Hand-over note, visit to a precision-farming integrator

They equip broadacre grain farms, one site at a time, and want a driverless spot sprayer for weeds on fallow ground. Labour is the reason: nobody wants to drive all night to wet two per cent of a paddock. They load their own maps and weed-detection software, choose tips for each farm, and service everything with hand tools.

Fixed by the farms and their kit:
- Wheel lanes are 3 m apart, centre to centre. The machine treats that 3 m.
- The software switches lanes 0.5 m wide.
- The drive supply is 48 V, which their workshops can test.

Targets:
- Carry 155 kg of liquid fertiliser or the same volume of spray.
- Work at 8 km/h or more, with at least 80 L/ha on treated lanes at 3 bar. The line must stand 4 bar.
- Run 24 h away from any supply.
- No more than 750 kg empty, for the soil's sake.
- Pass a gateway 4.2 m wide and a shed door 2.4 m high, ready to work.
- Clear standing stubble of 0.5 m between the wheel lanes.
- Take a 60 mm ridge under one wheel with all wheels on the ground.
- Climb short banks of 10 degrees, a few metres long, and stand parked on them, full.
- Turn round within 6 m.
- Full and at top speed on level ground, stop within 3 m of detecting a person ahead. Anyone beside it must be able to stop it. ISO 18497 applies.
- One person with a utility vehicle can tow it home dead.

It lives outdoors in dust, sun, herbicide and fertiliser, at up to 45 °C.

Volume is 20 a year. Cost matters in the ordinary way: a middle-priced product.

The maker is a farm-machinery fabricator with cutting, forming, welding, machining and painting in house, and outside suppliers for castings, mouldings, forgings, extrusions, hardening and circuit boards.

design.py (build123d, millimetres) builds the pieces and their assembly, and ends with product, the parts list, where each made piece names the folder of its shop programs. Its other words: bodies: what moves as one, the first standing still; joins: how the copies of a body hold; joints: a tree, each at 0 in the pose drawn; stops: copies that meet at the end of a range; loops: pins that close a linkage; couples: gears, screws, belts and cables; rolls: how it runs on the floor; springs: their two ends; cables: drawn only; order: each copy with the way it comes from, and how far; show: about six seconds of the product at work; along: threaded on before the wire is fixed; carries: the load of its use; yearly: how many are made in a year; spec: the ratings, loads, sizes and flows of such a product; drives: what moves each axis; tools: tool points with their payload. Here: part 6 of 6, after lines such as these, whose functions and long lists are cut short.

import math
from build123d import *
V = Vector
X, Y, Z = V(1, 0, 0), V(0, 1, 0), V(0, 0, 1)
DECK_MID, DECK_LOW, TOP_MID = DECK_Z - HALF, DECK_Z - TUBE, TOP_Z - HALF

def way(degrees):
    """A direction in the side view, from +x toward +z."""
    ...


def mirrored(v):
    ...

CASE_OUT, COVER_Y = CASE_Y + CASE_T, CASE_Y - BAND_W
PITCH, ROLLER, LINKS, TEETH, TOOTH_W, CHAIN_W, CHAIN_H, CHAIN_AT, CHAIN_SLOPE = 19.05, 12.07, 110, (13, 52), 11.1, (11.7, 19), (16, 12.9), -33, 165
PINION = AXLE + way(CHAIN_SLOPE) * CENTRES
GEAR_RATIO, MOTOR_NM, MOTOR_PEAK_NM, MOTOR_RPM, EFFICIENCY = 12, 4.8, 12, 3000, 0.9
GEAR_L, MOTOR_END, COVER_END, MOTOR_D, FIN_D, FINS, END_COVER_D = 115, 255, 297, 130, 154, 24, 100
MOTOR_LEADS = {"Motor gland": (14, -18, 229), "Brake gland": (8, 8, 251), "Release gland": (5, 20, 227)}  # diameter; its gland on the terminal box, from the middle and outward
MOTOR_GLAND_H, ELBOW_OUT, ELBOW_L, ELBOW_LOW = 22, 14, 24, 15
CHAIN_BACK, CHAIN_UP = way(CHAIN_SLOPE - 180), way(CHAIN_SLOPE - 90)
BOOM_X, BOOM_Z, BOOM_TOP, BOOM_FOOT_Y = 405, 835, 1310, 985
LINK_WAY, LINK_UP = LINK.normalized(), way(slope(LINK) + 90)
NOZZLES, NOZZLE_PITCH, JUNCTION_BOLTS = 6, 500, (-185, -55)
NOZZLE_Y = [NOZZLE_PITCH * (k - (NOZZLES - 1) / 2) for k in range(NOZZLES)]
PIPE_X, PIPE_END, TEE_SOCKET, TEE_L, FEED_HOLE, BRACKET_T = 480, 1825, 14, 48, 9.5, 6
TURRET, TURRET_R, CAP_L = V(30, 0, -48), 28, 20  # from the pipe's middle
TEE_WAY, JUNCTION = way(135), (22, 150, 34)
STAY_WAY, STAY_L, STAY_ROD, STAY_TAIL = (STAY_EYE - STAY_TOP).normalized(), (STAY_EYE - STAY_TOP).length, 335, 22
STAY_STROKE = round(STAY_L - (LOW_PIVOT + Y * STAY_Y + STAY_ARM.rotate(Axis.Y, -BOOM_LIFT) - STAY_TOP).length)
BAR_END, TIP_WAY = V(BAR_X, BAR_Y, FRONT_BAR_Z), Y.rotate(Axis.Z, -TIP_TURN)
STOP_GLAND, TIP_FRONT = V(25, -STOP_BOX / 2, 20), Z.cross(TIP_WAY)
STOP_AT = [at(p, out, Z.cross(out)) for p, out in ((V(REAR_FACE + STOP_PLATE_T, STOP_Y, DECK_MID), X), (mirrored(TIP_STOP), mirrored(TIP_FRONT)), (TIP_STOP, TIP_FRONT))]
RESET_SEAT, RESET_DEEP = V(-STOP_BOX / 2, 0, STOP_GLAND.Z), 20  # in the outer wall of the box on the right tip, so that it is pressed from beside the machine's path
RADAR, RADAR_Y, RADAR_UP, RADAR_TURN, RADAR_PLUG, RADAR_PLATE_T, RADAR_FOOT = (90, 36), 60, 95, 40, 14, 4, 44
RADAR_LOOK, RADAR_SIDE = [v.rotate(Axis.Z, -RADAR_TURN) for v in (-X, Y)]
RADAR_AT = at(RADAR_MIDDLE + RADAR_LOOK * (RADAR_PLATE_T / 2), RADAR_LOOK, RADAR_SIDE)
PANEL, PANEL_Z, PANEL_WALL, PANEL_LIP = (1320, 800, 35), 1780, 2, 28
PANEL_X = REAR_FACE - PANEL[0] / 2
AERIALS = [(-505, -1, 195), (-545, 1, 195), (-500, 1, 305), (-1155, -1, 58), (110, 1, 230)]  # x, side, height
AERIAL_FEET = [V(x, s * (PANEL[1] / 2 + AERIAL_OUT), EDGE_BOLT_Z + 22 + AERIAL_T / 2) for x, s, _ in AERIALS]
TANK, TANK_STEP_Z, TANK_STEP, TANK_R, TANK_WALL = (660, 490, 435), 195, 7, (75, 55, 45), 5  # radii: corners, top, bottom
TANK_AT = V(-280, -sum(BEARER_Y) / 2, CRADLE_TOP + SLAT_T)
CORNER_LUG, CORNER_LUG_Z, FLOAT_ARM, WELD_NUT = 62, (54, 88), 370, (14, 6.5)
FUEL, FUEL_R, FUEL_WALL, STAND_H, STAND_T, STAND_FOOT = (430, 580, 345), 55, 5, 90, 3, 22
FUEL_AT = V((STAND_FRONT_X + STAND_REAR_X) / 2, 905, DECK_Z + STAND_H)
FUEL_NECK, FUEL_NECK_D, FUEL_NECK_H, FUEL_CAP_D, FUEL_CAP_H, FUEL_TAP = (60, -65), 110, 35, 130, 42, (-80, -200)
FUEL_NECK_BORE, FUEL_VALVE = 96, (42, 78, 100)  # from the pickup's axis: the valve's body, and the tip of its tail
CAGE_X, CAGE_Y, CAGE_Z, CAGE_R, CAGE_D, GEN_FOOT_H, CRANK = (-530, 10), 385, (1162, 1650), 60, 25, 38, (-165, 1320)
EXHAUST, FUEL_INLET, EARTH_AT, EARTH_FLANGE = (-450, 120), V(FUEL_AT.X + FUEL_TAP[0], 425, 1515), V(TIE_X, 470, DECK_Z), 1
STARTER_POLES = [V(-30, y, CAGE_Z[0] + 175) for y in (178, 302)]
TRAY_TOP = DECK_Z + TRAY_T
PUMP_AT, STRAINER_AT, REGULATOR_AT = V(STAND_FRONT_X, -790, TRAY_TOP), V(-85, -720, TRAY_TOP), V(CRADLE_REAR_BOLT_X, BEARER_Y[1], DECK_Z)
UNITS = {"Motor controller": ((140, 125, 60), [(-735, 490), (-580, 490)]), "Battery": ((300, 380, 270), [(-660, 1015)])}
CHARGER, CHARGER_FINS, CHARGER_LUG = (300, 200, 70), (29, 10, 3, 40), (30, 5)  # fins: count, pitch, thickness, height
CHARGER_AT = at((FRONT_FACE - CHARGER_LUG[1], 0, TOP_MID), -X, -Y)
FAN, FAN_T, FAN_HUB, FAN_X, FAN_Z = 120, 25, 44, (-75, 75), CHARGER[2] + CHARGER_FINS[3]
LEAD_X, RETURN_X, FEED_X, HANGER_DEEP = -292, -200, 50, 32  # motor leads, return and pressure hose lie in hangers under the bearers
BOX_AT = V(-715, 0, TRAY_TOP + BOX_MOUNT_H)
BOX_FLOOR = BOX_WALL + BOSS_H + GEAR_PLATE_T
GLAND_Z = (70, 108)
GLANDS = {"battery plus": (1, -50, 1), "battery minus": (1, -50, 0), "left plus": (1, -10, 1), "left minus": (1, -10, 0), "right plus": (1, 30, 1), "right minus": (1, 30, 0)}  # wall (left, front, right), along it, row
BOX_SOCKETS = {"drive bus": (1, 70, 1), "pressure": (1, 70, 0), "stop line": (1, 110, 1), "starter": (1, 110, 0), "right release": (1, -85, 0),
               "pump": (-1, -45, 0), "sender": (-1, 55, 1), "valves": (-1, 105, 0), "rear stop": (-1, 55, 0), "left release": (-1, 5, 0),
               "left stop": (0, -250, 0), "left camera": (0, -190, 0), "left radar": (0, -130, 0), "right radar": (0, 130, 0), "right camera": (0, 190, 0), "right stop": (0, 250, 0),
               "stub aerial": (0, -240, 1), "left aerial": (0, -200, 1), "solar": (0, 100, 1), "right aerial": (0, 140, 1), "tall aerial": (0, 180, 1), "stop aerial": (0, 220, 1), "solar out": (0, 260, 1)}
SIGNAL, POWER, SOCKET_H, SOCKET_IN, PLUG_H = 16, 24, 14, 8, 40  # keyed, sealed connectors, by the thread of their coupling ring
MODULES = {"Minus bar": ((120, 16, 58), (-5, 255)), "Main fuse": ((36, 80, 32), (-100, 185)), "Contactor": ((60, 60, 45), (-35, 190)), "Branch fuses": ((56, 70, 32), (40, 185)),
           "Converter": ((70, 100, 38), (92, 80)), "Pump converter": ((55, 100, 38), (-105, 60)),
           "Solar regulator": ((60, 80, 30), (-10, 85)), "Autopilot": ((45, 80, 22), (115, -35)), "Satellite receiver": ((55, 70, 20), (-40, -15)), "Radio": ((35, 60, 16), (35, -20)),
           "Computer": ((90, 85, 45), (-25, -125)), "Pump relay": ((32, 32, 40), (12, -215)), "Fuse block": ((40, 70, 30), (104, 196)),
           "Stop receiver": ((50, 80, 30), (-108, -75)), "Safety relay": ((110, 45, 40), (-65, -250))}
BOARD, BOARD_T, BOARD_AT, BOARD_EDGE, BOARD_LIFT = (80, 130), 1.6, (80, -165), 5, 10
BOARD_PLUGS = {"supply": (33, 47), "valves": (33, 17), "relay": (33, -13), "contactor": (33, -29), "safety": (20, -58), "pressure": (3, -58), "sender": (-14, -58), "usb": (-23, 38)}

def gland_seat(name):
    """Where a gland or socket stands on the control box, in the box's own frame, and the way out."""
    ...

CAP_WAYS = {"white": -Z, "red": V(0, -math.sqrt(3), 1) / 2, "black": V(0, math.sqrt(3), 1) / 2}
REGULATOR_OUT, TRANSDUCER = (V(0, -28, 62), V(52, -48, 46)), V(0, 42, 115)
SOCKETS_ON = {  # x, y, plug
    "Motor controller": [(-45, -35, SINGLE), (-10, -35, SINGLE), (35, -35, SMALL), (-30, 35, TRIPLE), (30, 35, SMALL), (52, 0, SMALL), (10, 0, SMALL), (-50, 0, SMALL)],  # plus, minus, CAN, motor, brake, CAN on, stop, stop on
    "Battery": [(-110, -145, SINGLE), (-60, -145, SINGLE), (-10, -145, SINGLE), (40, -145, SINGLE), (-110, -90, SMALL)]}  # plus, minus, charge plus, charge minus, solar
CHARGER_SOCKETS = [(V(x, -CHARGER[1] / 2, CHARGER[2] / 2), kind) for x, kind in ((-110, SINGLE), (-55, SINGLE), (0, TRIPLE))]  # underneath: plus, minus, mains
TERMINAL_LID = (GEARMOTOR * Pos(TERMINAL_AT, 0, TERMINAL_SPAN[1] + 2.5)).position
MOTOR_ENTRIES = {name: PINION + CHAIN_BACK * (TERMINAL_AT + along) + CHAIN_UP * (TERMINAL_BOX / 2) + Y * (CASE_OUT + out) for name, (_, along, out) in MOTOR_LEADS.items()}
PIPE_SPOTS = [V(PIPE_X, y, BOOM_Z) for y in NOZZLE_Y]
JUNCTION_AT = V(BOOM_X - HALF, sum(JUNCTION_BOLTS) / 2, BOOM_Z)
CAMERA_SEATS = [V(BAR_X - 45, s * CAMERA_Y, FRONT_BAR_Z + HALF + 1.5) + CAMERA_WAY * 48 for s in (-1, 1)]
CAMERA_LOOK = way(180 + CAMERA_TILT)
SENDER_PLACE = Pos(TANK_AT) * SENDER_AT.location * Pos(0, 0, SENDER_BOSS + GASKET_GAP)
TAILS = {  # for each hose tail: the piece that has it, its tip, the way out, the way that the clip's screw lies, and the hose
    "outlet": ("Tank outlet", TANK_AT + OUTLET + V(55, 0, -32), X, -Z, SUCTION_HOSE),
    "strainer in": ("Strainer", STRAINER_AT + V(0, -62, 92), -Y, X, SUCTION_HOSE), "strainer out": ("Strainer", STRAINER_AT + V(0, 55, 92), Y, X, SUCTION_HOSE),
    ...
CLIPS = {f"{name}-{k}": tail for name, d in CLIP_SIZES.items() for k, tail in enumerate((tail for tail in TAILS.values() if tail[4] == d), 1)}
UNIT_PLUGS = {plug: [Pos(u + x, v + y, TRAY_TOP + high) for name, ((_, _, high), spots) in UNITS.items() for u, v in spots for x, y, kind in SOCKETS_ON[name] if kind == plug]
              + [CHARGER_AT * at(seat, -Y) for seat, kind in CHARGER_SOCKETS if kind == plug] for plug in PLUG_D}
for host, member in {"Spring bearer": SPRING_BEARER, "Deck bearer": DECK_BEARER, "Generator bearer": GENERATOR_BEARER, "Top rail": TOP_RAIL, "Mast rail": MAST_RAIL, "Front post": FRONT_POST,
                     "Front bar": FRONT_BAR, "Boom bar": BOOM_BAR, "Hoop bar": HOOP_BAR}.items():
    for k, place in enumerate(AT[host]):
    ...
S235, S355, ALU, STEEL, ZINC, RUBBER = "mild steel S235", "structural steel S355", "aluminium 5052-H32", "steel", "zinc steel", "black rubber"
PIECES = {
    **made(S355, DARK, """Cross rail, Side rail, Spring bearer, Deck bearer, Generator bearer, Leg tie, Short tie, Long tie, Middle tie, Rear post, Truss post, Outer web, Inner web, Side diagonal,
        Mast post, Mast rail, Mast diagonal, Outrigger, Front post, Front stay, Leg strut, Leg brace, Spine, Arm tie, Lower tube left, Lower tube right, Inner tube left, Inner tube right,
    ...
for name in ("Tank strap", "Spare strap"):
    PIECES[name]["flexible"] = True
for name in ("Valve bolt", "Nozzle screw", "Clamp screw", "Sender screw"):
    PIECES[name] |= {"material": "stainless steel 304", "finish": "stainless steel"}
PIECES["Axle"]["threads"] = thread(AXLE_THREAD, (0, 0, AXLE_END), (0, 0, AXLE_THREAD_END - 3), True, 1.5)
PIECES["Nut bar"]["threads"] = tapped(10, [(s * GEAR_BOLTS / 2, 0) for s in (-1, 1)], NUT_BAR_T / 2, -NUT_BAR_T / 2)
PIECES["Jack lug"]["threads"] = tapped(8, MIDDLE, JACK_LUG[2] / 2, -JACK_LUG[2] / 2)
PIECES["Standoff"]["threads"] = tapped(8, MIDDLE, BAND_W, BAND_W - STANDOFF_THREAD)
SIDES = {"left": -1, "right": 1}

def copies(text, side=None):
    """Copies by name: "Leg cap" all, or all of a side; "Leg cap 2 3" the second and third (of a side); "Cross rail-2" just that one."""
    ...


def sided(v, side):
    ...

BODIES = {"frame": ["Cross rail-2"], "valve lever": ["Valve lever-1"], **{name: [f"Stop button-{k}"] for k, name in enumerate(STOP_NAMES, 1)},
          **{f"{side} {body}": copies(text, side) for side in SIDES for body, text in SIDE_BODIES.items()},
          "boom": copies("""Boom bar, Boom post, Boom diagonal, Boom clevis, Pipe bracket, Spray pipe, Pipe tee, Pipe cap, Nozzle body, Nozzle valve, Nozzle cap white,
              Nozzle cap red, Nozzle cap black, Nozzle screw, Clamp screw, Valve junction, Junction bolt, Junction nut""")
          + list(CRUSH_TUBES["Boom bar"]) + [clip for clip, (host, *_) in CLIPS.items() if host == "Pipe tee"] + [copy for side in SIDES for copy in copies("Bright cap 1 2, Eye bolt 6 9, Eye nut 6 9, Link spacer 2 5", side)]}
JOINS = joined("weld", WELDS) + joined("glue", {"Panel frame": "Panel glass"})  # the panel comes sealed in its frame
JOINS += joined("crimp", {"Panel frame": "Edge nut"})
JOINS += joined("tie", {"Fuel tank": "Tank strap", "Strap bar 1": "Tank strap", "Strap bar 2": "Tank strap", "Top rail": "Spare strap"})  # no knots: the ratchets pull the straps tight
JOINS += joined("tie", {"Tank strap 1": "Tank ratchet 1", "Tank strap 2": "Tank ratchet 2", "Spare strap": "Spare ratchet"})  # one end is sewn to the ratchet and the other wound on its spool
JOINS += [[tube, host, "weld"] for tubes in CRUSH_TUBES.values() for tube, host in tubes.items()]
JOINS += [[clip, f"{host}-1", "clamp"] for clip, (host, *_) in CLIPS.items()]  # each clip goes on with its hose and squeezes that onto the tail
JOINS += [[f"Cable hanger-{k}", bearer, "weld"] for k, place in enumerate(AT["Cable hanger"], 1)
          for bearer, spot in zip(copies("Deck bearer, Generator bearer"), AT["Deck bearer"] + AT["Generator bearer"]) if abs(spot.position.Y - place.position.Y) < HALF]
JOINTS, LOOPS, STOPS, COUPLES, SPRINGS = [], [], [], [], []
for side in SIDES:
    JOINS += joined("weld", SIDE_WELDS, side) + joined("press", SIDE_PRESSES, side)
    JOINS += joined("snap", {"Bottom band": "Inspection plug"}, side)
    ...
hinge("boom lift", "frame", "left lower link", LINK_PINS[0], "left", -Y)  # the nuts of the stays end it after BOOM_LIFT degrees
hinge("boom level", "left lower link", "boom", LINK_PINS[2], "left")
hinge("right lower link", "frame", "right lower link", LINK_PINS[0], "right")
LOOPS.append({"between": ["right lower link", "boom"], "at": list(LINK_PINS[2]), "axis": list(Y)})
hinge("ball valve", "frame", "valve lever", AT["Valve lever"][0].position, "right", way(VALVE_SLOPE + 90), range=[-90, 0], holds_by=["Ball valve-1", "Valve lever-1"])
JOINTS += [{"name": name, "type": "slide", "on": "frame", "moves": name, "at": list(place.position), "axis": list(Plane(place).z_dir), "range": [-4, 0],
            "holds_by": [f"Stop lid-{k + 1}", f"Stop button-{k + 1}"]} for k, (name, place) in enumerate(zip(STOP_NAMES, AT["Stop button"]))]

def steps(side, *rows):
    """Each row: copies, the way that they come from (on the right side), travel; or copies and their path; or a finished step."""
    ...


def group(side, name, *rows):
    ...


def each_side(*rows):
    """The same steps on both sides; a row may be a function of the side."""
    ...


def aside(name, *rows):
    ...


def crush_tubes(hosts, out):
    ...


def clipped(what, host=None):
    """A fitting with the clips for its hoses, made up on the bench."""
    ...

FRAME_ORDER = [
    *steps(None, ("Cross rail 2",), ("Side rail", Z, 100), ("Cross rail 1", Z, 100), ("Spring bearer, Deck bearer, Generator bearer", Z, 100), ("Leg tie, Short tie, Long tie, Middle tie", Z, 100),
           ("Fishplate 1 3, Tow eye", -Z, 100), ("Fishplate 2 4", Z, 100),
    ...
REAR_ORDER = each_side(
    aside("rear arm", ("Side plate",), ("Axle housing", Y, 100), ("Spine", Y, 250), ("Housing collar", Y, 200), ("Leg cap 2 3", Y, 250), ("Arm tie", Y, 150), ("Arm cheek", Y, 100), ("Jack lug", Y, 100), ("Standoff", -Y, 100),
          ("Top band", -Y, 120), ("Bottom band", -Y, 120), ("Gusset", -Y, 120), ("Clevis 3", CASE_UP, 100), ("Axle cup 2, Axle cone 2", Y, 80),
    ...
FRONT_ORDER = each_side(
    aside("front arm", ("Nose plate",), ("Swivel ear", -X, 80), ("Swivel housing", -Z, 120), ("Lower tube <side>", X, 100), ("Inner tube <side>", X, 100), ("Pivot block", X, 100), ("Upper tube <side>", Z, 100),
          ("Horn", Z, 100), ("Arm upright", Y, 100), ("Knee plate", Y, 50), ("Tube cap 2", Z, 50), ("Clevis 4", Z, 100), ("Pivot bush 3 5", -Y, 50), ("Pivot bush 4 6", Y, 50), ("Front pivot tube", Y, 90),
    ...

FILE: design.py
BOOM_ORDER = [
    *each_side(aside("lower link", ("Lower link",), ("Link brace", -Y, 100), ("Link stub", -Y, 100), ("Stay lug", LINK_UP, 60), ("Link bush 2 6", Y, 40), ("Link bush 3", -Y, 40),
                     ("Link bush 1", [-Y * 30, -LINK_WAY * 60]), ("Link bush 4", [Y * 30, -LINK_WAY * 60]), ("Link bush 5", [-Y * 30, LINK_WAY * 60]), ("Link spacer 3 5", Y, 60), ("Link spacer 4", -Y, 60)), ("@lower link", X, 150),
               ("Eye bolt 7 8", Y, 100), ("Eye nut 7 8", -Y, 50),
               aside("stay", ("Stay rod",), ("Stay nut 2", -STAY_WAY, 110), ("Stay trunnion 1", -STAY_WAY, 90), ("Buffer washer 1", -STAY_WAY, 70), ("Stay buffer", -STAY_WAY, 70),
                     ("Buffer washer 2", -STAY_WAY, 70), ("Stay nut 1", -STAY_WAY, 70), ("Stay nut 3", STAY_WAY, 110), ("Stay trunnion 2", STAY_WAY, 60),
                     ("Stay nut 4", STAY_WAY, 40)), ("@stay", [-Y * 30, way(40) * 150]), ("Trunnion nut", Y, 60),
               aside("upper link", ("Upper link",), ("Upper bush 1 3", -Y, 40), ("Upper bush 2 4", Y, 40), ("Link spacer 1 2", Y, 60)), ("@upper link", X, 100), ("Eye bolt 5", Y, 90), ("Eye nut 5", -Y, 50)),
    *steps(None, group(None, "boom", ("Boom bar",), crush_tubes("Boom bar", X), *each_side(("Boom post", Y, 100), ("Boom diagonal", X, 100), ("Bright cap 1", -Z, 50), ("Bright cap 2", Z, 50), ("Boom clevis", -X, 80)),
                       ("Pipe bracket", Z, 50), ("Valve junction", -X, 50), ("Junction bolt", X, 100), ("Junction nut", -X, 40),
                       group(None, "spray line", ("Pipe tee",), *[(clip, TEE_WAY, 25) for clip, (host, *_) in CLIPS.items() if host == "Pipe tee"], *each_side(("Spray pipe", Y, 80)),
                             *[(f"Nozzle body {k + 1}", Y * math.copysign(1, NOZZLE_Y[k]), PIPE_END + 50 - abs(NOZZLE_Y[k])) for k in sorted(range(NOZZLES), key=lambda k: abs(NOZZLE_Y[k]))],
                             *each_side(("Pipe cap", Y, 60)), ("Clamp screw", Z, 40), ("Nozzle valve", -X, 40), *[(f"Nozzle cap {colour}", out, 25) for colour, out in CAP_WAYS.items()]),
                       ("@spray line", [-Z * 5, X * 150]), ("Nozzle screw", Z, 40)), ("@boom", X, 200)),
    *each_side(("Eye bolt 6 9", Y, 100), ("Eye nut 6 9", -Y, 50))]
LOAD_ORDER = steps(
    None, group(None, "electrics tray", ("Electrics tray",), ("Motor controller, Battery", Z, 80), ("Unit screw", -Z, 40)), ("@electrics tray", Z, 500), ("Deck bolt 5 6 7", Z, 100), ("Deck nut 5", -Z, 50),
    ("Deck nut 6 7", [-Z * 40, -Y * 150, -Z * 500]),
    group(None, "control box", ("Control box",), ("Box mount", -Z, 40), *[(f"Gland {k + 1}", gland_seat(name)[1], 40) for k, name in enumerate(GLANDS)],
          *[(f"Box socket {k + 1}", gland_seat(name)[1], 40) for k, name in enumerate(BOX_SOCKETS)],
          group(None, "gear plate", ("Gear plate",), (", ".join(MODULES) + ", Board pillar", Z, 80), ("Module screw", Z, 90), ("Driver board", Z, 80), ("Board screw", Z, 80)),
          ("@gear plate", [X * 2 + Z * 0.5, Z * 200]), ("Plate screw", Z, 180), ("Sounder", -X, 40), ("Control lid", Z, 50), ("Lid screw", Z, 60)),
    ("@control box", [Z * 100, X * 250, Z * 600]), ("Mount bolt", -Z, 80),
    *[(f"Box plug {k + 1}", gland_seat(name)[1], 30) for k, name in enumerate(BOX_SOCKETS)], ("Charger, Charger fan", -X, 100), ("Charger screw", X, 60),
    *[(f"{name} {k}", Plane(place).z_dir, 50) for name, places in UNIT_PLUGS.items() for k, place in enumerate(places, 1)],
    clipped("Generator cage, Engine, Recoil starter, Starter motor, Alternator, Generator tank, Starter battery, Generator plate, Generator foot", "Generator tank"),
    ("@generator tank with clips", Z, 600), clipped("Regulator"), ("@regulator with clips", Z, 500), ("Through bolt 1 2 3 4 5", -Z, 90),
    group(None, "pump tray", ("Pump tray",), clipped("Pump"), ("@pump with clips", Z, 60), ("Pump screw 1 2 3 4", -Z, 40)), ("@pump tray", Z, 500),
    group(None, "strainer tray", ("Strainer tray",), clipped("Strainer"), ("@strainer with clips", Z, 60), ("Pump screw 5 6", -Z, 40)), ("@strainer tray", Z, 500),
    ("Deck bolt 1 2 3 4", Z, 200), ("Deck nut 1 2 3 4", -Z, 50),
    group(None, "cradle", ("Cradle side 2",), ("Cradle end", Z, 60), ("Cradle side 1", Z, 60), ("Cradle leg", -Z, 60), ("Cradle foot", -Z, 40), ("Cradle nut", Z, 30), ("Cradle slat", Z, 40),
          group(None, "spray tank", ("Spray tank",), ("Tank insert", -Z, 60), clipped("Tank outlet"), ("@tank outlet with clips", -Z, 60), clipped("Fill coupling"),
                ("@fill coupling with clips", -X, 50), ("Sender boss", X, 40), ("Sender gasket", X, 40), ("Level sender", X, FLOAT_ARM + 90), ("Sender screw", X, 40), ("Tank neck", Z, 40), ("Tank lid", Z, 50)),
          ("@spray tank", Z, 120), ("Tank washer", -Z, 160), ("Tank bolt", -Z, 160)),
    ("@cradle", Z, 600), ("Through bolt 6 7 8 9", -Z, 90), group(None, "fuel stand", ("Fuel stand",), ("Strap bar", -Z, 40)), ("@fuel stand", Z, 500), ("Deck bolt 8 9 10 11", Z, 150), ("Deck nut 8 9 10 11", -Z, 50),
    group(None, "fuel tank", ("Fuel tank, Fuel neck, Fuel pickup",), clipped("Fuel valve"), ("@fuel valve with clips", -Y, 40), ("Fuel cap", Z, 60)), ("@fuel tank", Z, 500),
    ("Tank ratchet", [-Y * 40, Z * 500]), ("Spare ratchet", X, 60), ("Tank strap, Spare strap", "wound"), clipped("Ball valve, Valve lever", "Ball valve"), ("@ball valve with clips", X, 200), ("Valve bolt", -Y, 40),
    group(None, "rear stop", ("Stop box 1, Stop lid 1, Stop button 1",), ("Stop gland 1", -Z, 30)), ("@rear stop", X, 100), ("Stop screw 1 2", -X, 40))
TOP_ORDER = steps(
    None, group(None, "front bar", ("Front bar",), crush_tubes("Front bar", X), *each_side(("Bar tip", Z, 80), ("Bright cap 3", TIP_WAY, 40)), ("Camera bracket, Radar plate", Z, 60),
                ("Stop plate 2", mirrored(TIP_FRONT), 40), ("Stop plate 3", TIP_FRONT, 40),
                group(None, "left stop", ("Stop box 2, Stop lid 2, Stop button 2",), ("Stop gland 2", -Z, 30)), ("@left stop", mirrored(TIP_FRONT), 60), ("Stop screw 3 4", -mirrored(TIP_FRONT), 60),
                group(None, "right stop", ("Reset box, Stop lid 3, Stop button 3",), ("Stop gland 3", -Z, 30), ("Reset button", TIP_WAY, 40)), ("@right stop", TIP_FRONT, 60), ("Stop screw 5 6", -TIP_FRONT, 60),
                ("Weed camera", CAMERA_LOOK, 60), ("Camera screw", -CAMERA_LOOK, 40), *each_side(("Safety radar", RADAR_LOOK, 60), ("Radar screw", -RADAR_LOOK, 30))),
    ("@front bar", -X, 100), ("Bar bolt", -X, 130), ("Bar nut", X, 50),
    *each_side(aside("canopy post", ("Canopy post",), ("Post foot, Post head", X, 40)), ("@canopy post", X, 100), ("Foot bolt 1 2", X, 80), ("Foot nut 1 2", -X, 30)),
    group(None, "hoop", ("Hoop bar",), crush_tubes("Hoop bar", Z), ("Hoop post", -Z, 50), ("Hoop foot", -X, 40)), ("@hoop", -X, 100), *each_side(("Foot bolt 3 4", -X, 80), ("Foot nut 3 4", X, 40)),
    group(None, "canopy", ("Panel frame, Panel glass",), ("Edge nut 1 2", X, 30), ("Edge nut 8 9", -Z, 30), *[row for k, (_, s, _) in enumerate(AERIALS) for row in (
        (f"Edge nut {k + 3}", Y * s, 30), (f"Aerial bracket {k + 1}", Y * s, 40), (f"Edge bolt {k + 3}", Y * s, 40))],
          ("Rod aerial, Tall aerial, Stub aerial, Stop aerial", Z, 50), ("Aerial nut", [-Z * 13, X * 40])),
    ("@canopy", Z, 100), ("Edge bolt 1 2", X, 40), ("Hoop bolt", -Z, 60))

# ---------------------------------------------------------------- cables and hoses
def cable(d, corners, finish=RUBBER, **bodies):
    """A run through corners, each rounded; bodies gives the number of the first corner that lies on another body than the frame."""
    corners, through = [V(p) for p in corners], []
    legs = [b - a for a, b in zip(corners, corners[1:])]
    room = [leg.length * (0.96 if k in (0, len(legs) - 1) else 0.48) for k, leg in enumerate(legs)]
    for k, corner in enumerate(corners):
        body = next((name.replace("_", " ") for name, first in bodies.items() if k >= first), "frame")
        near = legs[max(k - 1, 0):k + 1]
        back = min(room[k - 1], room[k], 8 * d + 20) if len(near) == 2 else 0
        through += [[body, [round(c, 1) for c in corner + leg.normalized() * (back * s)], [round(c, 3) for c in leg.normalized()]] for leg, s in zip(near, (-1, 1))]
    return {"d": d, "finish": finish, "through": through}


def stud(name, k, copy=0):
    """Where the lead leaves a plug on a unit of the electrics tray."""
    (_, _, high), spots = UNITS[name]
    x, y, _ = SOCKETS_ON[name][k]
    return V(spots[copy][0] + x, spots[copy][1] + y, TRAY_TOP + high + PLUG_H)


def on_charger(x, y, z):
    return (CHARGER_AT * Pos(x, y, z)).position


def from_charger(k, z):
    """Down from a plug under the charger."""
    start = on_charger(*(CHARGER_SOCKETS[k][0] - Y * PLUG_H))
    return start, level(start, z)


def terminal(name, x=0, y=0):
    """A terminal on top of a module in the control box, or on the driver board."""
    (_, _, high), (u, v) = MODULES.get(name) or ((0, 0, BOARD_LIFT + BOARD_T), BOARD_AT)
    return BOX_AT + V(u + x, v + y, BOX_FLOOR + high)


def plug(name):
    return terminal("Driver board", *BOARD_PLUGS[name])


def level(p, z):
    return V(p.X, p.Y, z)


def arch(d, a, b, high=None, finish=RUBBER):
    z = max(a.Z, b.Z) + (high or 4 * d + 8)
    return cable(d, [a, level(a, z), level(b, z), b], finish)


def from_box(d, entry, inside, *outside, finish=RUBBER, **bodies):
    """From a terminal in the control box: one run through a gland, or a run to a socket and one from its plug. The first outside corner is given by how far it lies beyond the wall."""
    seat, out = gland_seat(entry)
    seat += BOX_AT
    lane = max(seat.Z, inside.Z + 4 * d + 6)
    start = [inside] if entry.endswith("minus") else [inside, level(inside, lane), seat - out * max(4 * d + 16, 45)]
    pigtail = [cable(d, [*start, seat - out * SOCKET_IN], finish)] if entry in BOX_SOCKETS else []
    corners = [*([seat + out * PLUG_H] if pigtail else start), seat + out * outside[0], *outside[1:]]
    return [*pigtail, cable(d, corners, finish, **{body: len(corners) - last for body, last in bodies.items()})]


def minus_stud(gland):
    return BOX_AT + V(GLANDS[gland][1], MODULES["Minus bar"][1][1] + MODULES["Minus bar"][0][1] / 2, GLAND_Z[0])


def hose(start, first, middle, last, end, **bodies):
    """From tail to tail; first and last: how far it runs straight out of each."""
    (_, a, out, _, d), (_, b, back, _, _) = TAILS[start], TAILS[end]
    return cable(d, [a, *[a + out * first] * bool(first), *middle, *[b + back * last] * bool(last), b], **bodies)


def boom_hose():
    """Bowed to one side: 304 long, where the boom's lift of 30 degrees needs 282 and its upper height 289."""
    (_, a, out, _, d), (_, b, back, _, _) = TAILS["valve out"], TAILS["tee"]
    marks = [("frame", a, out), ("left lower link", (a + b) / 2 + BOOM_HOSE_BOW, (b - a).normalized()), ("boom", b, -back)]
    return {"d": d, "finish": RUBBER, "through": [[body, [round(c, 1) for c in p], [round(c, 3) for c in along]] for body, p, along in marks]}


def onto(p, z):
    return level(p, z), p


RED, PALE, EARTH, UNDER = "#a3221c rubber", "#a8a4a0 rubber", "#7da32a rubber", DECK_LOW - 14
BOOM_HOSE_BOW = V(25, -55, 40)
RELEASE_WAYS = {"left": [150, (-680, -475, UNDER - 40)], "right": [70, (-790, 395, 1112), (-470, 395, 1112), (-440, 400, UNDER - 16)]}  # from the control box to the hangers
NOZZLE_PLUGS = [p + V(-52, 0, TURRET.Z + 20) for p in PIPE_SPOTS]
STOP_ENTRY = [[(place * Pos(STOP_GLAND)).position - Z * below for below in (90, 0)] for place in STOP_AT]
SOCKETS = V(CRANK[0], 350, CRANK[1] + 110)
STARTER_STUDS = V(CRANK[0] + 165, -212, CRANK[1] + 58), V(CRANK[0] + 125, -85, CRANK[1] - 30)
RESET_LEAD = [(STOP_AT[2] * Pos(p)).position for p in (RESET_SEAT + X * RESET_DEEP, V(STOP_GLAND.X, 0, STOP_GLAND.Z), STOP_GLAND)]
SOUNDER_BACK = BOX_AT + gland_seat("sounder")[0] + X * SOCKET_IN
RADAR_TAIL = (RADAR_AT * Pos(RADAR[0] / 2 + RADAR_PLUG, 0, RADAR[1] / 2)).position
CHARGER_EARTH = on_charger(50, -CHARGER[1] / 2, CHARGER[2] / 2)
FUEL_COIL = FUEL_AT + V(*FUEL_TAP, FUEL[2] + 62) + V(13, -sum(FUEL_VALVE[:2]) / 2, 0)

# Supply rails
#   230 V, 21 A: the generator's 25 A residual-current breaker -> charger, 3 x 4 mm2 with earth. Generator and charger each have an earth lead to the stud on the frame.
#   Charging: the charger (85 A, as much as drives and 12 V rails take at their rating), by two single cores of 35 mm2 with a plug each, and the solar regulator (5 A, 2 x 1.5 mm2)
#     go to sockets of the battery, fused 100 A and 10 A, ahead of its isolator.
#   48 V, 85 A and 205 A for 10 s: the battery's own 250 A fuse and its isolator, the only feed of this rail -> 35 mm2 -> main fuse, 200 A -> contactor
#     -> two branch fuses, 80 A -> 16 mm2 to each motor controller; return by the minus bar.
#   12 V for the controls, 9 A: converter, from a 15 A branch ahead of the main fuse -> fuse block -> driver board (4 A); computer (2 A); safety relay, which feeds radars, stop receiver and sounder (1.5 A);
#     autopilot (1 A), which gives 5 V to satellite receiver and radio.
#   12 V for the pump alone, 13 A: a 7.5 A branch ahead of the main fuse -> pump relay -> pump converter, which ramps up at each start and gives no more than 20 A.
# Loads and inputs
#   Each motor, 40 A and 100 A peak: its controller, by the 14 mm lead; its brake (48 V, 0.5 A) and encoder: the same controller, by the 8 mm lead and the loop to the end cover.
#   Each brake's release switch: the safety relay, by that loop and the 5 mm lead. The charger's fans (12 V, 0.3 A each): the charger.
#   Controllers: one CAN line from the autopilot through both, 120 ohms at each end, and the stop line beside it. Cameras: the computer. Aerials: satellite receiver, radio (two), computer and stop receiver.
#   Generator: the autopilot's relay output holds its run circuit shut, through the safety relay. Fuel valve (12 V, 0.4 A): the generator's ignition feed.
#   Driver board, on USB from the computer: six nozzle valves (0.5 A each) by the loom and the distributor; pump relay; contactor coil; level sender; pressure transducer, which shows a dry pump or a burst hose.
# Stop circuit; none of it passes through autopilot or computer
#   The safety relay opens on any of: the three stop buttons, two contacts each; the two outputs of either radar; the two channels of the stop receiver, when the hand-held's button is struck
#   or its signal is lost for 0.5 s; either brake's release switch, so that the machine can't drive with a brake latched off.
#   The radars' field is 6 m deep and 5 m wide: from 2.67 m/s the machine needs 0.8 m to react and 1.65 m to brake, while a person walks 2.5 m toward it.
#   Nothing watches the rear, so it reverses only while the hand-held's enabling button is held.
#   The relay closes only on the reset button, only if the contactor's mirror contact shows that open, and only after the sounder has warned for 5 s. Its five contacts carry the controllers'
#   two torque-off channels; the 48 V of both brakes, from a 3 A branch, so that no coasting motor can hold them off; the 12 V of contactor coil, pump relay and nozzle valves; and the generator's run circuit.
# A cable with several cores is drawn as one run, and its lugs, ferrules and ties, and the plugs inside the control box and on small parts, are left out
CABLES = [
    cable(14, [*from_charger(2, 1325), (-600, 220, 1340), (-575, 480, 1410), SOCKETS + V(-35, 130, 0), SOCKETS - X * 35]),
    cable(10.5, [*from_charger(0, 1325), (-700, 260, 1340), (-670, 600, 1470), *onto(stud("Battery", 2), 1470)], RED),
    cable(10.5, [*from_charger(1, 1325), (-650, 240, 1340), (-620, 600, 1470), *onto(stud("Battery", 3), 1470)]),
    *[cable(4, [on_charger(x, y, z) for y, z in ((-FAN / 2, FAN_Z + 12), (-125, FAN_Z + 12), (-125, CHARGER[2] - 10), (-CHARGER[1] / 2, CHARGER[2] - 10))]) for x in FAN_X],
    cable(5, [SOCKETS + V(-70, 0, -30), SOCKETS + V(-70, 70, -30), *onto(EARTH_AT + Z * 16, 1260)], EARTH),
    cable(5, [CHARGER_EARTH, level(CHARGER_EARTH, 1312), (-580, 200, 1322), (-555, 450, 1370), *onto(EARTH_AT + V(-60, 0, 4), 1370), EARTH_AT + V(-5, 0, 4)], EARTH),
    cable(5, [SOCKETS + V(-70, 0, 20), SOCKETS + V(-70, 110, 20), (FUEL_COIL.X + 70, 530, FUEL_COIL.Z), FUEL_COIL + X * 70, FUEL_COIL]),
    cable(8, [STARTER_POLES[0], STARTER_POLES[0] + Z * 35, (-22, 60, 1372), level(STARTER_STUDS[0] + V(35, 90, 0), STARTER_STUDS[0].Z), STARTER_STUDS[0] + X * 35, STARTER_STUDS[0]], RED),
    cable(8, [STARTER_POLES[1], STARTER_POLES[1] + Z * 45, (-15, 120, 1384), (-15, 90, 1200), (-5, -30, 1200), STARTER_STUDS[1] + X * 40, STARTER_STUDS[1]], PALE),
    *from_box(10.5, "battery plus", terminal("Main fuse", 0, -25), 80, (-770, 640, 1470), *onto(stud("Battery", 0), 1470), finish=RED),
    *from_box(10.5, "battery minus", minus_stud("battery minus"), 62, (-800, 400, 1300), (-800, 560, 1300), (-720, 700, 1460), *onto(stud("Battery", 1), 1460)),
    *from_box(8, "left plus", terminal("Branch fuses", -15, 25), 60, *onto(stud("Motor controller", 0), 1231), finish=RED),
    *from_box(8, "right plus", terminal("Branch fuses", 15, 25), 90, *onto(stud("Motor controller", 0, 1), 1231), finish=RED),
    *from_box(8, "left minus", minus_stud("left minus"), 55, (-735, 400, 1260), *onto(stud("Motor controller", 1), 1260)),
    *from_box(8, "right minus", minus_stud("right minus"), 62, (-665, 405, 1265), *onto(stud("Motor controller", 1, 1), 1265)),
    *from_box(5, "drive bus", terminal("Autopilot", 0, 25), 65, *onto(stud("Motor controller", 2), 1285)),
    arch(5, stud("Motor controller", 5), stud("Motor controller", 2, 1), 42),
    *from_box(7, "stop line", terminal("Safety relay", 40, 4), 70, *onto(stud("Motor controller", 6), 1310)),
    arch(7, stud("Motor controller", 7), stud("Motor controller", 6, 1), 125),
    *from_box(6, "starter", terminal("Safety relay", 28, 4), 68, (-570, 425, 1290), SOCKETS + V(-70, 80, -15), SOCKETS + V(-70, 0, -15)),
    *from_box(5, "pressure", plug("pressure"), 62, (-590, 410, 1130), (-470, 412, 1130), (-440, 440, UNDER - 30), (-150, 900, UNDER - 30), (60, 1000, UNDER - 30), (60, 1110, UNDER - 30), (60, 1110, 1265),
              *onto(REGULATOR_AT + TRANSDUCER, 1265)),
    *from_box(6, "solar out", terminal("Solar regulator", 10, 25), 75, (-885, 700, 1440), (-860, 925, 1450), *onto(stud("Battery", 4), 1450), finish=RED),
    *from_box(7, "pump", terminal("Pump converter", 0, -38), 200, (-680, PUMP_AT.Y, PUMP_AT.Z + 58), PUMP_AT + V(-110, 0, 58)),
    *from_box(5, "sender", plug("sender"), 130, (-600, -500, UNDER), (-150, -580, UNDER - 28), (70, -580, UNDER - 10), (70, -940, UNDER - 10), (70, -940, 1290), (70, -940, 1480),
             SENDER_PLACE.position + V(9, 0, -12)),
    *from_box(7, "rear stop", terminal("Safety relay", 16, 0), 90, (-620, -440, UNDER), (-100, -540, UNDER - 40), (60, -600, 985), *STOP_ENTRY[0]),
    *[run for (side, s), entry in zip(SIDES.items(), STOP_ENTRY[1:]) for run in from_box(7, f"{side} stop", terminal("Safety relay", 22, 7 * s + 6), 72, *[sided(V(p), side) for p in (
        (-885, 420, 1108), (-885, 1030, 1108), (-1380, 1030, 1108), (-1430, 1000, 1170), (-1522, 1000, 1152), (-1522, 1130, 1152), (-1478, 1180, 1152), (-1476, 1380, 1095), (-1480, 1600, 1130), (-1490, 1668, 1020))], *entry)],
    cable(4, RESET_LEAD),
    *[run for (side, s), eye in zip(SIDES.items(), [p + CAMERA_LOOK * 35 for p in CAMERA_SEATS])
      for run in from_box(6, f"{side} camera", terminal("Computer", -38, 22 * s - 8), 85, (-895, s * 600, 1108), (-895, s * 1020, 1108), (-1455, s * 1020, 1104), (-1480, s * 700, 1118), (-1480, s * 330, 1160),
               eye + Y * (s * 110), eye + Y * (s * 24))],
    *[run for side, s in SIDES.items() for run in from_box(6, f"{side} radar", terminal("Safety relay", -40 + 7 * s, 14), 100, *[sided(V(p), side) for p in (
        (-905, 600, 1108), (-905, 1010, 1108), (-1445, 1010, 1098), (-1470, 700, 1118), (-1470, 330, 1172), RADAR_TAIL + RADAR_SIDE * 60, RADAR_TAIL)])],
    *from_box(4, "stub aerial", terminal("Satellite receiver", 15, -20), 75, (-900, -300, 1500), (-1060, -400, 1560), *onto(AERIAL_FEET[3] - Z * 14, 1700)),
    *from_box(4, "left aerial", terminal("Radio", 0, -15), 75, (-875, -280, 1500), (-875, -300, 1740), (-700, -330, 1725), *onto(AERIAL_FEET[0] - Z * 14, 1700)),
    *from_box(4, "right aerial", terminal("Radio", 0, 15), 75, (-875, 270, 1500), (-875, 280, 1740), (-700, 330, 1745), *onto(AERIAL_FEET[1] - Z * 14, 1735)),
    *from_box(4, "tall aerial", terminal("Computer", 20, -30), 75, (-885, 282, 1500), (-885, 292, 1730), (-680, 300, 1720), *onto(AERIAL_FEET[2] - Z * 14, 1700)),
    *from_box(4, "stop aerial", terminal("Stop receiver", 0, 28), 75, (-880, 305, 1500), (-880, 312, 1745), (-600, 345, 1772), (-20, 385, 1774), *onto(AERIAL_FEET[4] - Z * 14, 1774)),
    *from_box(8, "solar", terminal("Solar regulator", 22, -15), 90, (-945, 200, 1300), (-885, 200, 1500), (-885, 200, 1700), *onto(V(PANEL_X - 155, 120, PANEL_Z + 5), 1720)),
    *from_box(10, "valves", plug("valves"), 85, (-540, -430, UNDER), (-250, -360, UNDER - 26), (60, -60, UNDER - 28), (190, -40, 985), (230, -120, 850), JUNCTION_AT - X * JUNCTION[0], finish=PALE, boom=2),
    *[cable(5, [start, start - Z * 45, *[V(start.X + 4, p.Y - math.copysign(160, p.Y), BOOM_Z - 26)] * (abs(p.Y) > NOZZLE_PITCH), p - V(0, math.copysign(70, p.Y), 8), p - V(0, math.copysign(9, p.Y), 8)], boom=0)
      for p, start in zip(NOZZLE_PLUGS, [JUNCTION_AT + V(-JUNCTION[0] / 2, y, -JUNCTION[2] / 2) for y in (-45, -25, -5, 10, 28, 46)])],
    arch(10.5, terminal("Main fuse", -4, 25), terminal("Contactor", 0, 20), 42, RED), arch(10.5, terminal("Contactor", 0, -2), terminal("Branch fuses", 0, -22), 42, RED),
    arch(5, terminal("Main fuse", 10, 0), terminal("Converter", -20, 38), finish=RED), arch(4, terminal("Main fuse", 10, -12), terminal("Pump relay", 8, 8), 60, RED),
    arch(4, terminal("Pump relay", -8, 8), terminal("Pump converter", 15, 38), 40, RED), arch(4, terminal("Minus bar", -50), terminal("Pump converter", -15, 38)),
    arch(5, terminal("Minus bar", 50), terminal("Converter", 20, 38)), arch(4, terminal("Main fuse", -10, 0), terminal("Safety relay", -30, 4), 50, RED),
    arch(5, plug("safety"), terminal("Safety relay", 44, -6)), arch(4, terminal("Fuse block", 0, -8), terminal("Safety relay", 34, -6), 60), arch(4, terminal("Autopilot", 0, 5), terminal("Safety relay", 4, 6), 45),
    arch(4, terminal("Contactor", 18, -20), terminal("Safety relay", -18, 4), 50), cable(4, [SOUNDER_BACK, SOUNDER_BACK + X * 25, *onto(terminal("Safety relay", -47, 0), SOUNDER_BACK.Z)]),
    arch(6, terminal("Stop receiver", 0, -28), terminal("Safety relay", -47, -14)),
    arch(8, terminal("Converter", 0, 30), terminal("Fuse block", 0, -22)),
    arch(6, terminal("Fuse block", 12, 22), plug("supply")),
    arch(5, terminal("Fuse block", -12, 4), terminal("Computer", -20, 0)), arch(4, terminal("Fuse block", 12, 4), terminal("Autopilot", 0, -15)),
    arch(4, plug("contactor"), terminal("Contactor", 0, -22), 40), arch(4, plug("relay"), terminal("Pump relay", -8, -8)), arch(4, plug("usb"), terminal("Computer", 0, -30)),
    arch(4, terminal("Computer", 0, 30), terminal("Autopilot", 0, -30)), arch(3, terminal("Autopilot", -15, -5), terminal("Satellite receiver", 15, 20)), arch(3, terminal("Autopilot", -15, 15), terminal("Radio", 8)),
    # Hoses: tank, strainer, pump, relief valve, ball valve, spray line; the relief valve's return; fuel
    hose("outlet", 0, [(STRAINER_AT.X, TANK_AT.Y - 20, 1198)], 0, "strainer in"),
    hose("strainer out", 115, [], 175, "pump in"),
    hose("pump out", 110, [(FEED_X - 20, -975, 1190), (FEED_X, -975, UNDER), (FEED_X, 740, UNDER)], 140, "relief in"),
    hose("relief out", 90, [(143, 700, 1092)], 195, "valve in"),
    boom_hose(),
    hose("relief return", 85, [(50, 1152, UNDER - 80), (RETURN_X, 1130, UNDER), (RETURN_X, -850, UNDER), (RETURN_X, -1130, UNDER - 26), (-420, -1140, UNDER - 26), (-680, -1150, UNDER - 10), (-690, -1100, 1240)], 130, "return"),
    hose("pickup", 55, [], 55, "generator"),
]
for k, (side, s) in enumerate(SIDES.items()):
    arm, cover = f"{side}_rear_arm", PINION + Y * (CASE_OUT + MOTOR_END + 24) - Z * (END_COVER_D / 2)
    for (name, (d, along, _)), n, lane in zip(MOTOR_LEADS.items(), (3, 4, None), (LEAD_X - 12, LEAD_X + 3, LEAD_X + 17)):
        entry = MOTOR_ENTRIES[name] + CHAIN_UP * MOTOR_GLAND_H
        down = [sided(p, side) for p in (V(lane, 1400, UNDER), V(lane - 70, entry.Y - 32, 1015), V(along - 590, entry.Y - 32, 865), V(entry.X, entry.Y + 4, 770), entry + CHAIN_UP * 50, entry)]
        if n:
            start, drop, high = stud("Motor controller", n, k), V(-465 + 25 * (n - 3), 545 + 45 * k - 20 * (n - 3), UNDER), 1290 - 42 * k - 16 * (n - 3)
            CABLES.append(cable(d, [start, level(start, high), level(drop, high), drop, V(lane, drop.Y + s * 150, UNDER), *down], **{arm: 9}))
        else:
            CABLES += from_box(d, f"{side} release", terminal("Safety relay", 12 + 6 * s, -14), *RELEASE_WAYS[side], (lane, s * 520, UNDER - 16), (lane, s * 620, UNDER), *down, finish=PALE, **{arm: 2})
    elbow, low = TERMINAL_LID + V(0, ELBOW_OUT, -ELBOW_LOW - ELBOW_L), TERMINAL_LID.Z - 100
    CABLES.append(cable(8, [sided(p, side) for p in (elbow, level(elbow, low), *onto(cover, low))], **{arm: 0}))

SPRAY_KG, FUEL_KG = 155, 60  # 120 L of liquid fertiliser, the heaviest fill; 78 L of petrol
WHEEL_RATIO = GEAR_RATIO * TEETH[1] / TEETH[0]

product = {
    "name": "Autonomous fallow sprayer", "yearly": 20,
    "pieces": PIECES, "bodies": BODIES, "joins": JOINS, "joints": JOINTS, "loops": LOOPS, "stops": STOPS, "couples": COUPLES, "springs": SPRINGS,
    "rolls": {"along": list(-X), "wheels": [[f"{side} {wheel}", *copies(tyre, side)] for side in SIDES for wheel, tyre in (("drive wheel", "Drive tyre"), ("castor wheel", "Castor tyre"))]},
    "drives": [{"joint": f"{side} drive wheel", "by": copies("Motor stator, Motor rotor", side), "rated": round(MOTOR_NM * WHEEL_RATIO * EFFICIENCY), "peak": round(MOTOR_PEAK_NM * WHEEL_RATIO * EFFICIENCY),
                "speed": MOTOR_RPM * 6 / WHEEL_RATIO, "brake": True} for side in SIDES],  # forward; in reverse no more than REVERSE_SPEED
    "tools": [{"on": "Spray tank-1", "at": list(TANK_AT + Z * (TANK[2] / 2)), "payload_kg": SPRAY_KG}, {"on": "Fuel tank-1", "at": list(FUEL_AT + Z * (FUEL[2] / 2)), "payload_kg": FUEL_KG}],
    "carries": [{"on": copies("Cradle slat"), "newtons": 10 * SPRAY_KG}, {"on": ["Fuel stand-1"], "newtons": 10 * FUEL_KG}],
    "order": FRAME_ORDER + REAR_ORDER + FRONT_ORDER + LOAD_ORDER + BOOM_ORDER + TOP_ORDER,
    "cables": CABLES,
    "show": [{"move": {"roll": 1000}, "seconds": 1.2, "steady": True},
             *[{"move": {"roll": roll, f"left {end} suspension": angle * on_left, f"right {end} suspension": angle * (not on_left), **level_again}, "seconds": 0.6, "steady": True}
               for roll, end, angle, on_left, level_again in ((1500, "front", 9, True, {}), (2000, "front", 9, False, {}), (2500, "rear", -6, True, {"right front suspension": 0}),
                                                              (3000, "rear", -6, False, {"left stay stroke": -STAY_STROKE}))],
             {"move": {"roll": 3500, "right rear suspension": 0, "left stay stroke": 0}, "seconds": 0.8},
             {"move": {f"{side} castor swivel": 60 for side in SIDES}, "seconds": 0.8}, {"move": {f"{side} castor swivel": 0 for side in SIDES}, "seconds": 0.8}],
    "spec": {"volts": 48, "loads": [{"in": "Spray tank-1", "bar": 0.05}, {"in": "Fuel tank-1", "bar": 0.05}, {"in": "Spray pipe-1", "bar": 4}],  # both tanks are vented
             "flows": [{"of": "water", "bar": 3, "in": list(TAILS["tee"][1] - TEE_WAY * 5), "out": list(p + TURRET - Z * (TURRET_R + CAP_L)), "bore": 1.5} for p in PIPE_SPOTS],
             "grams": 590000},
}
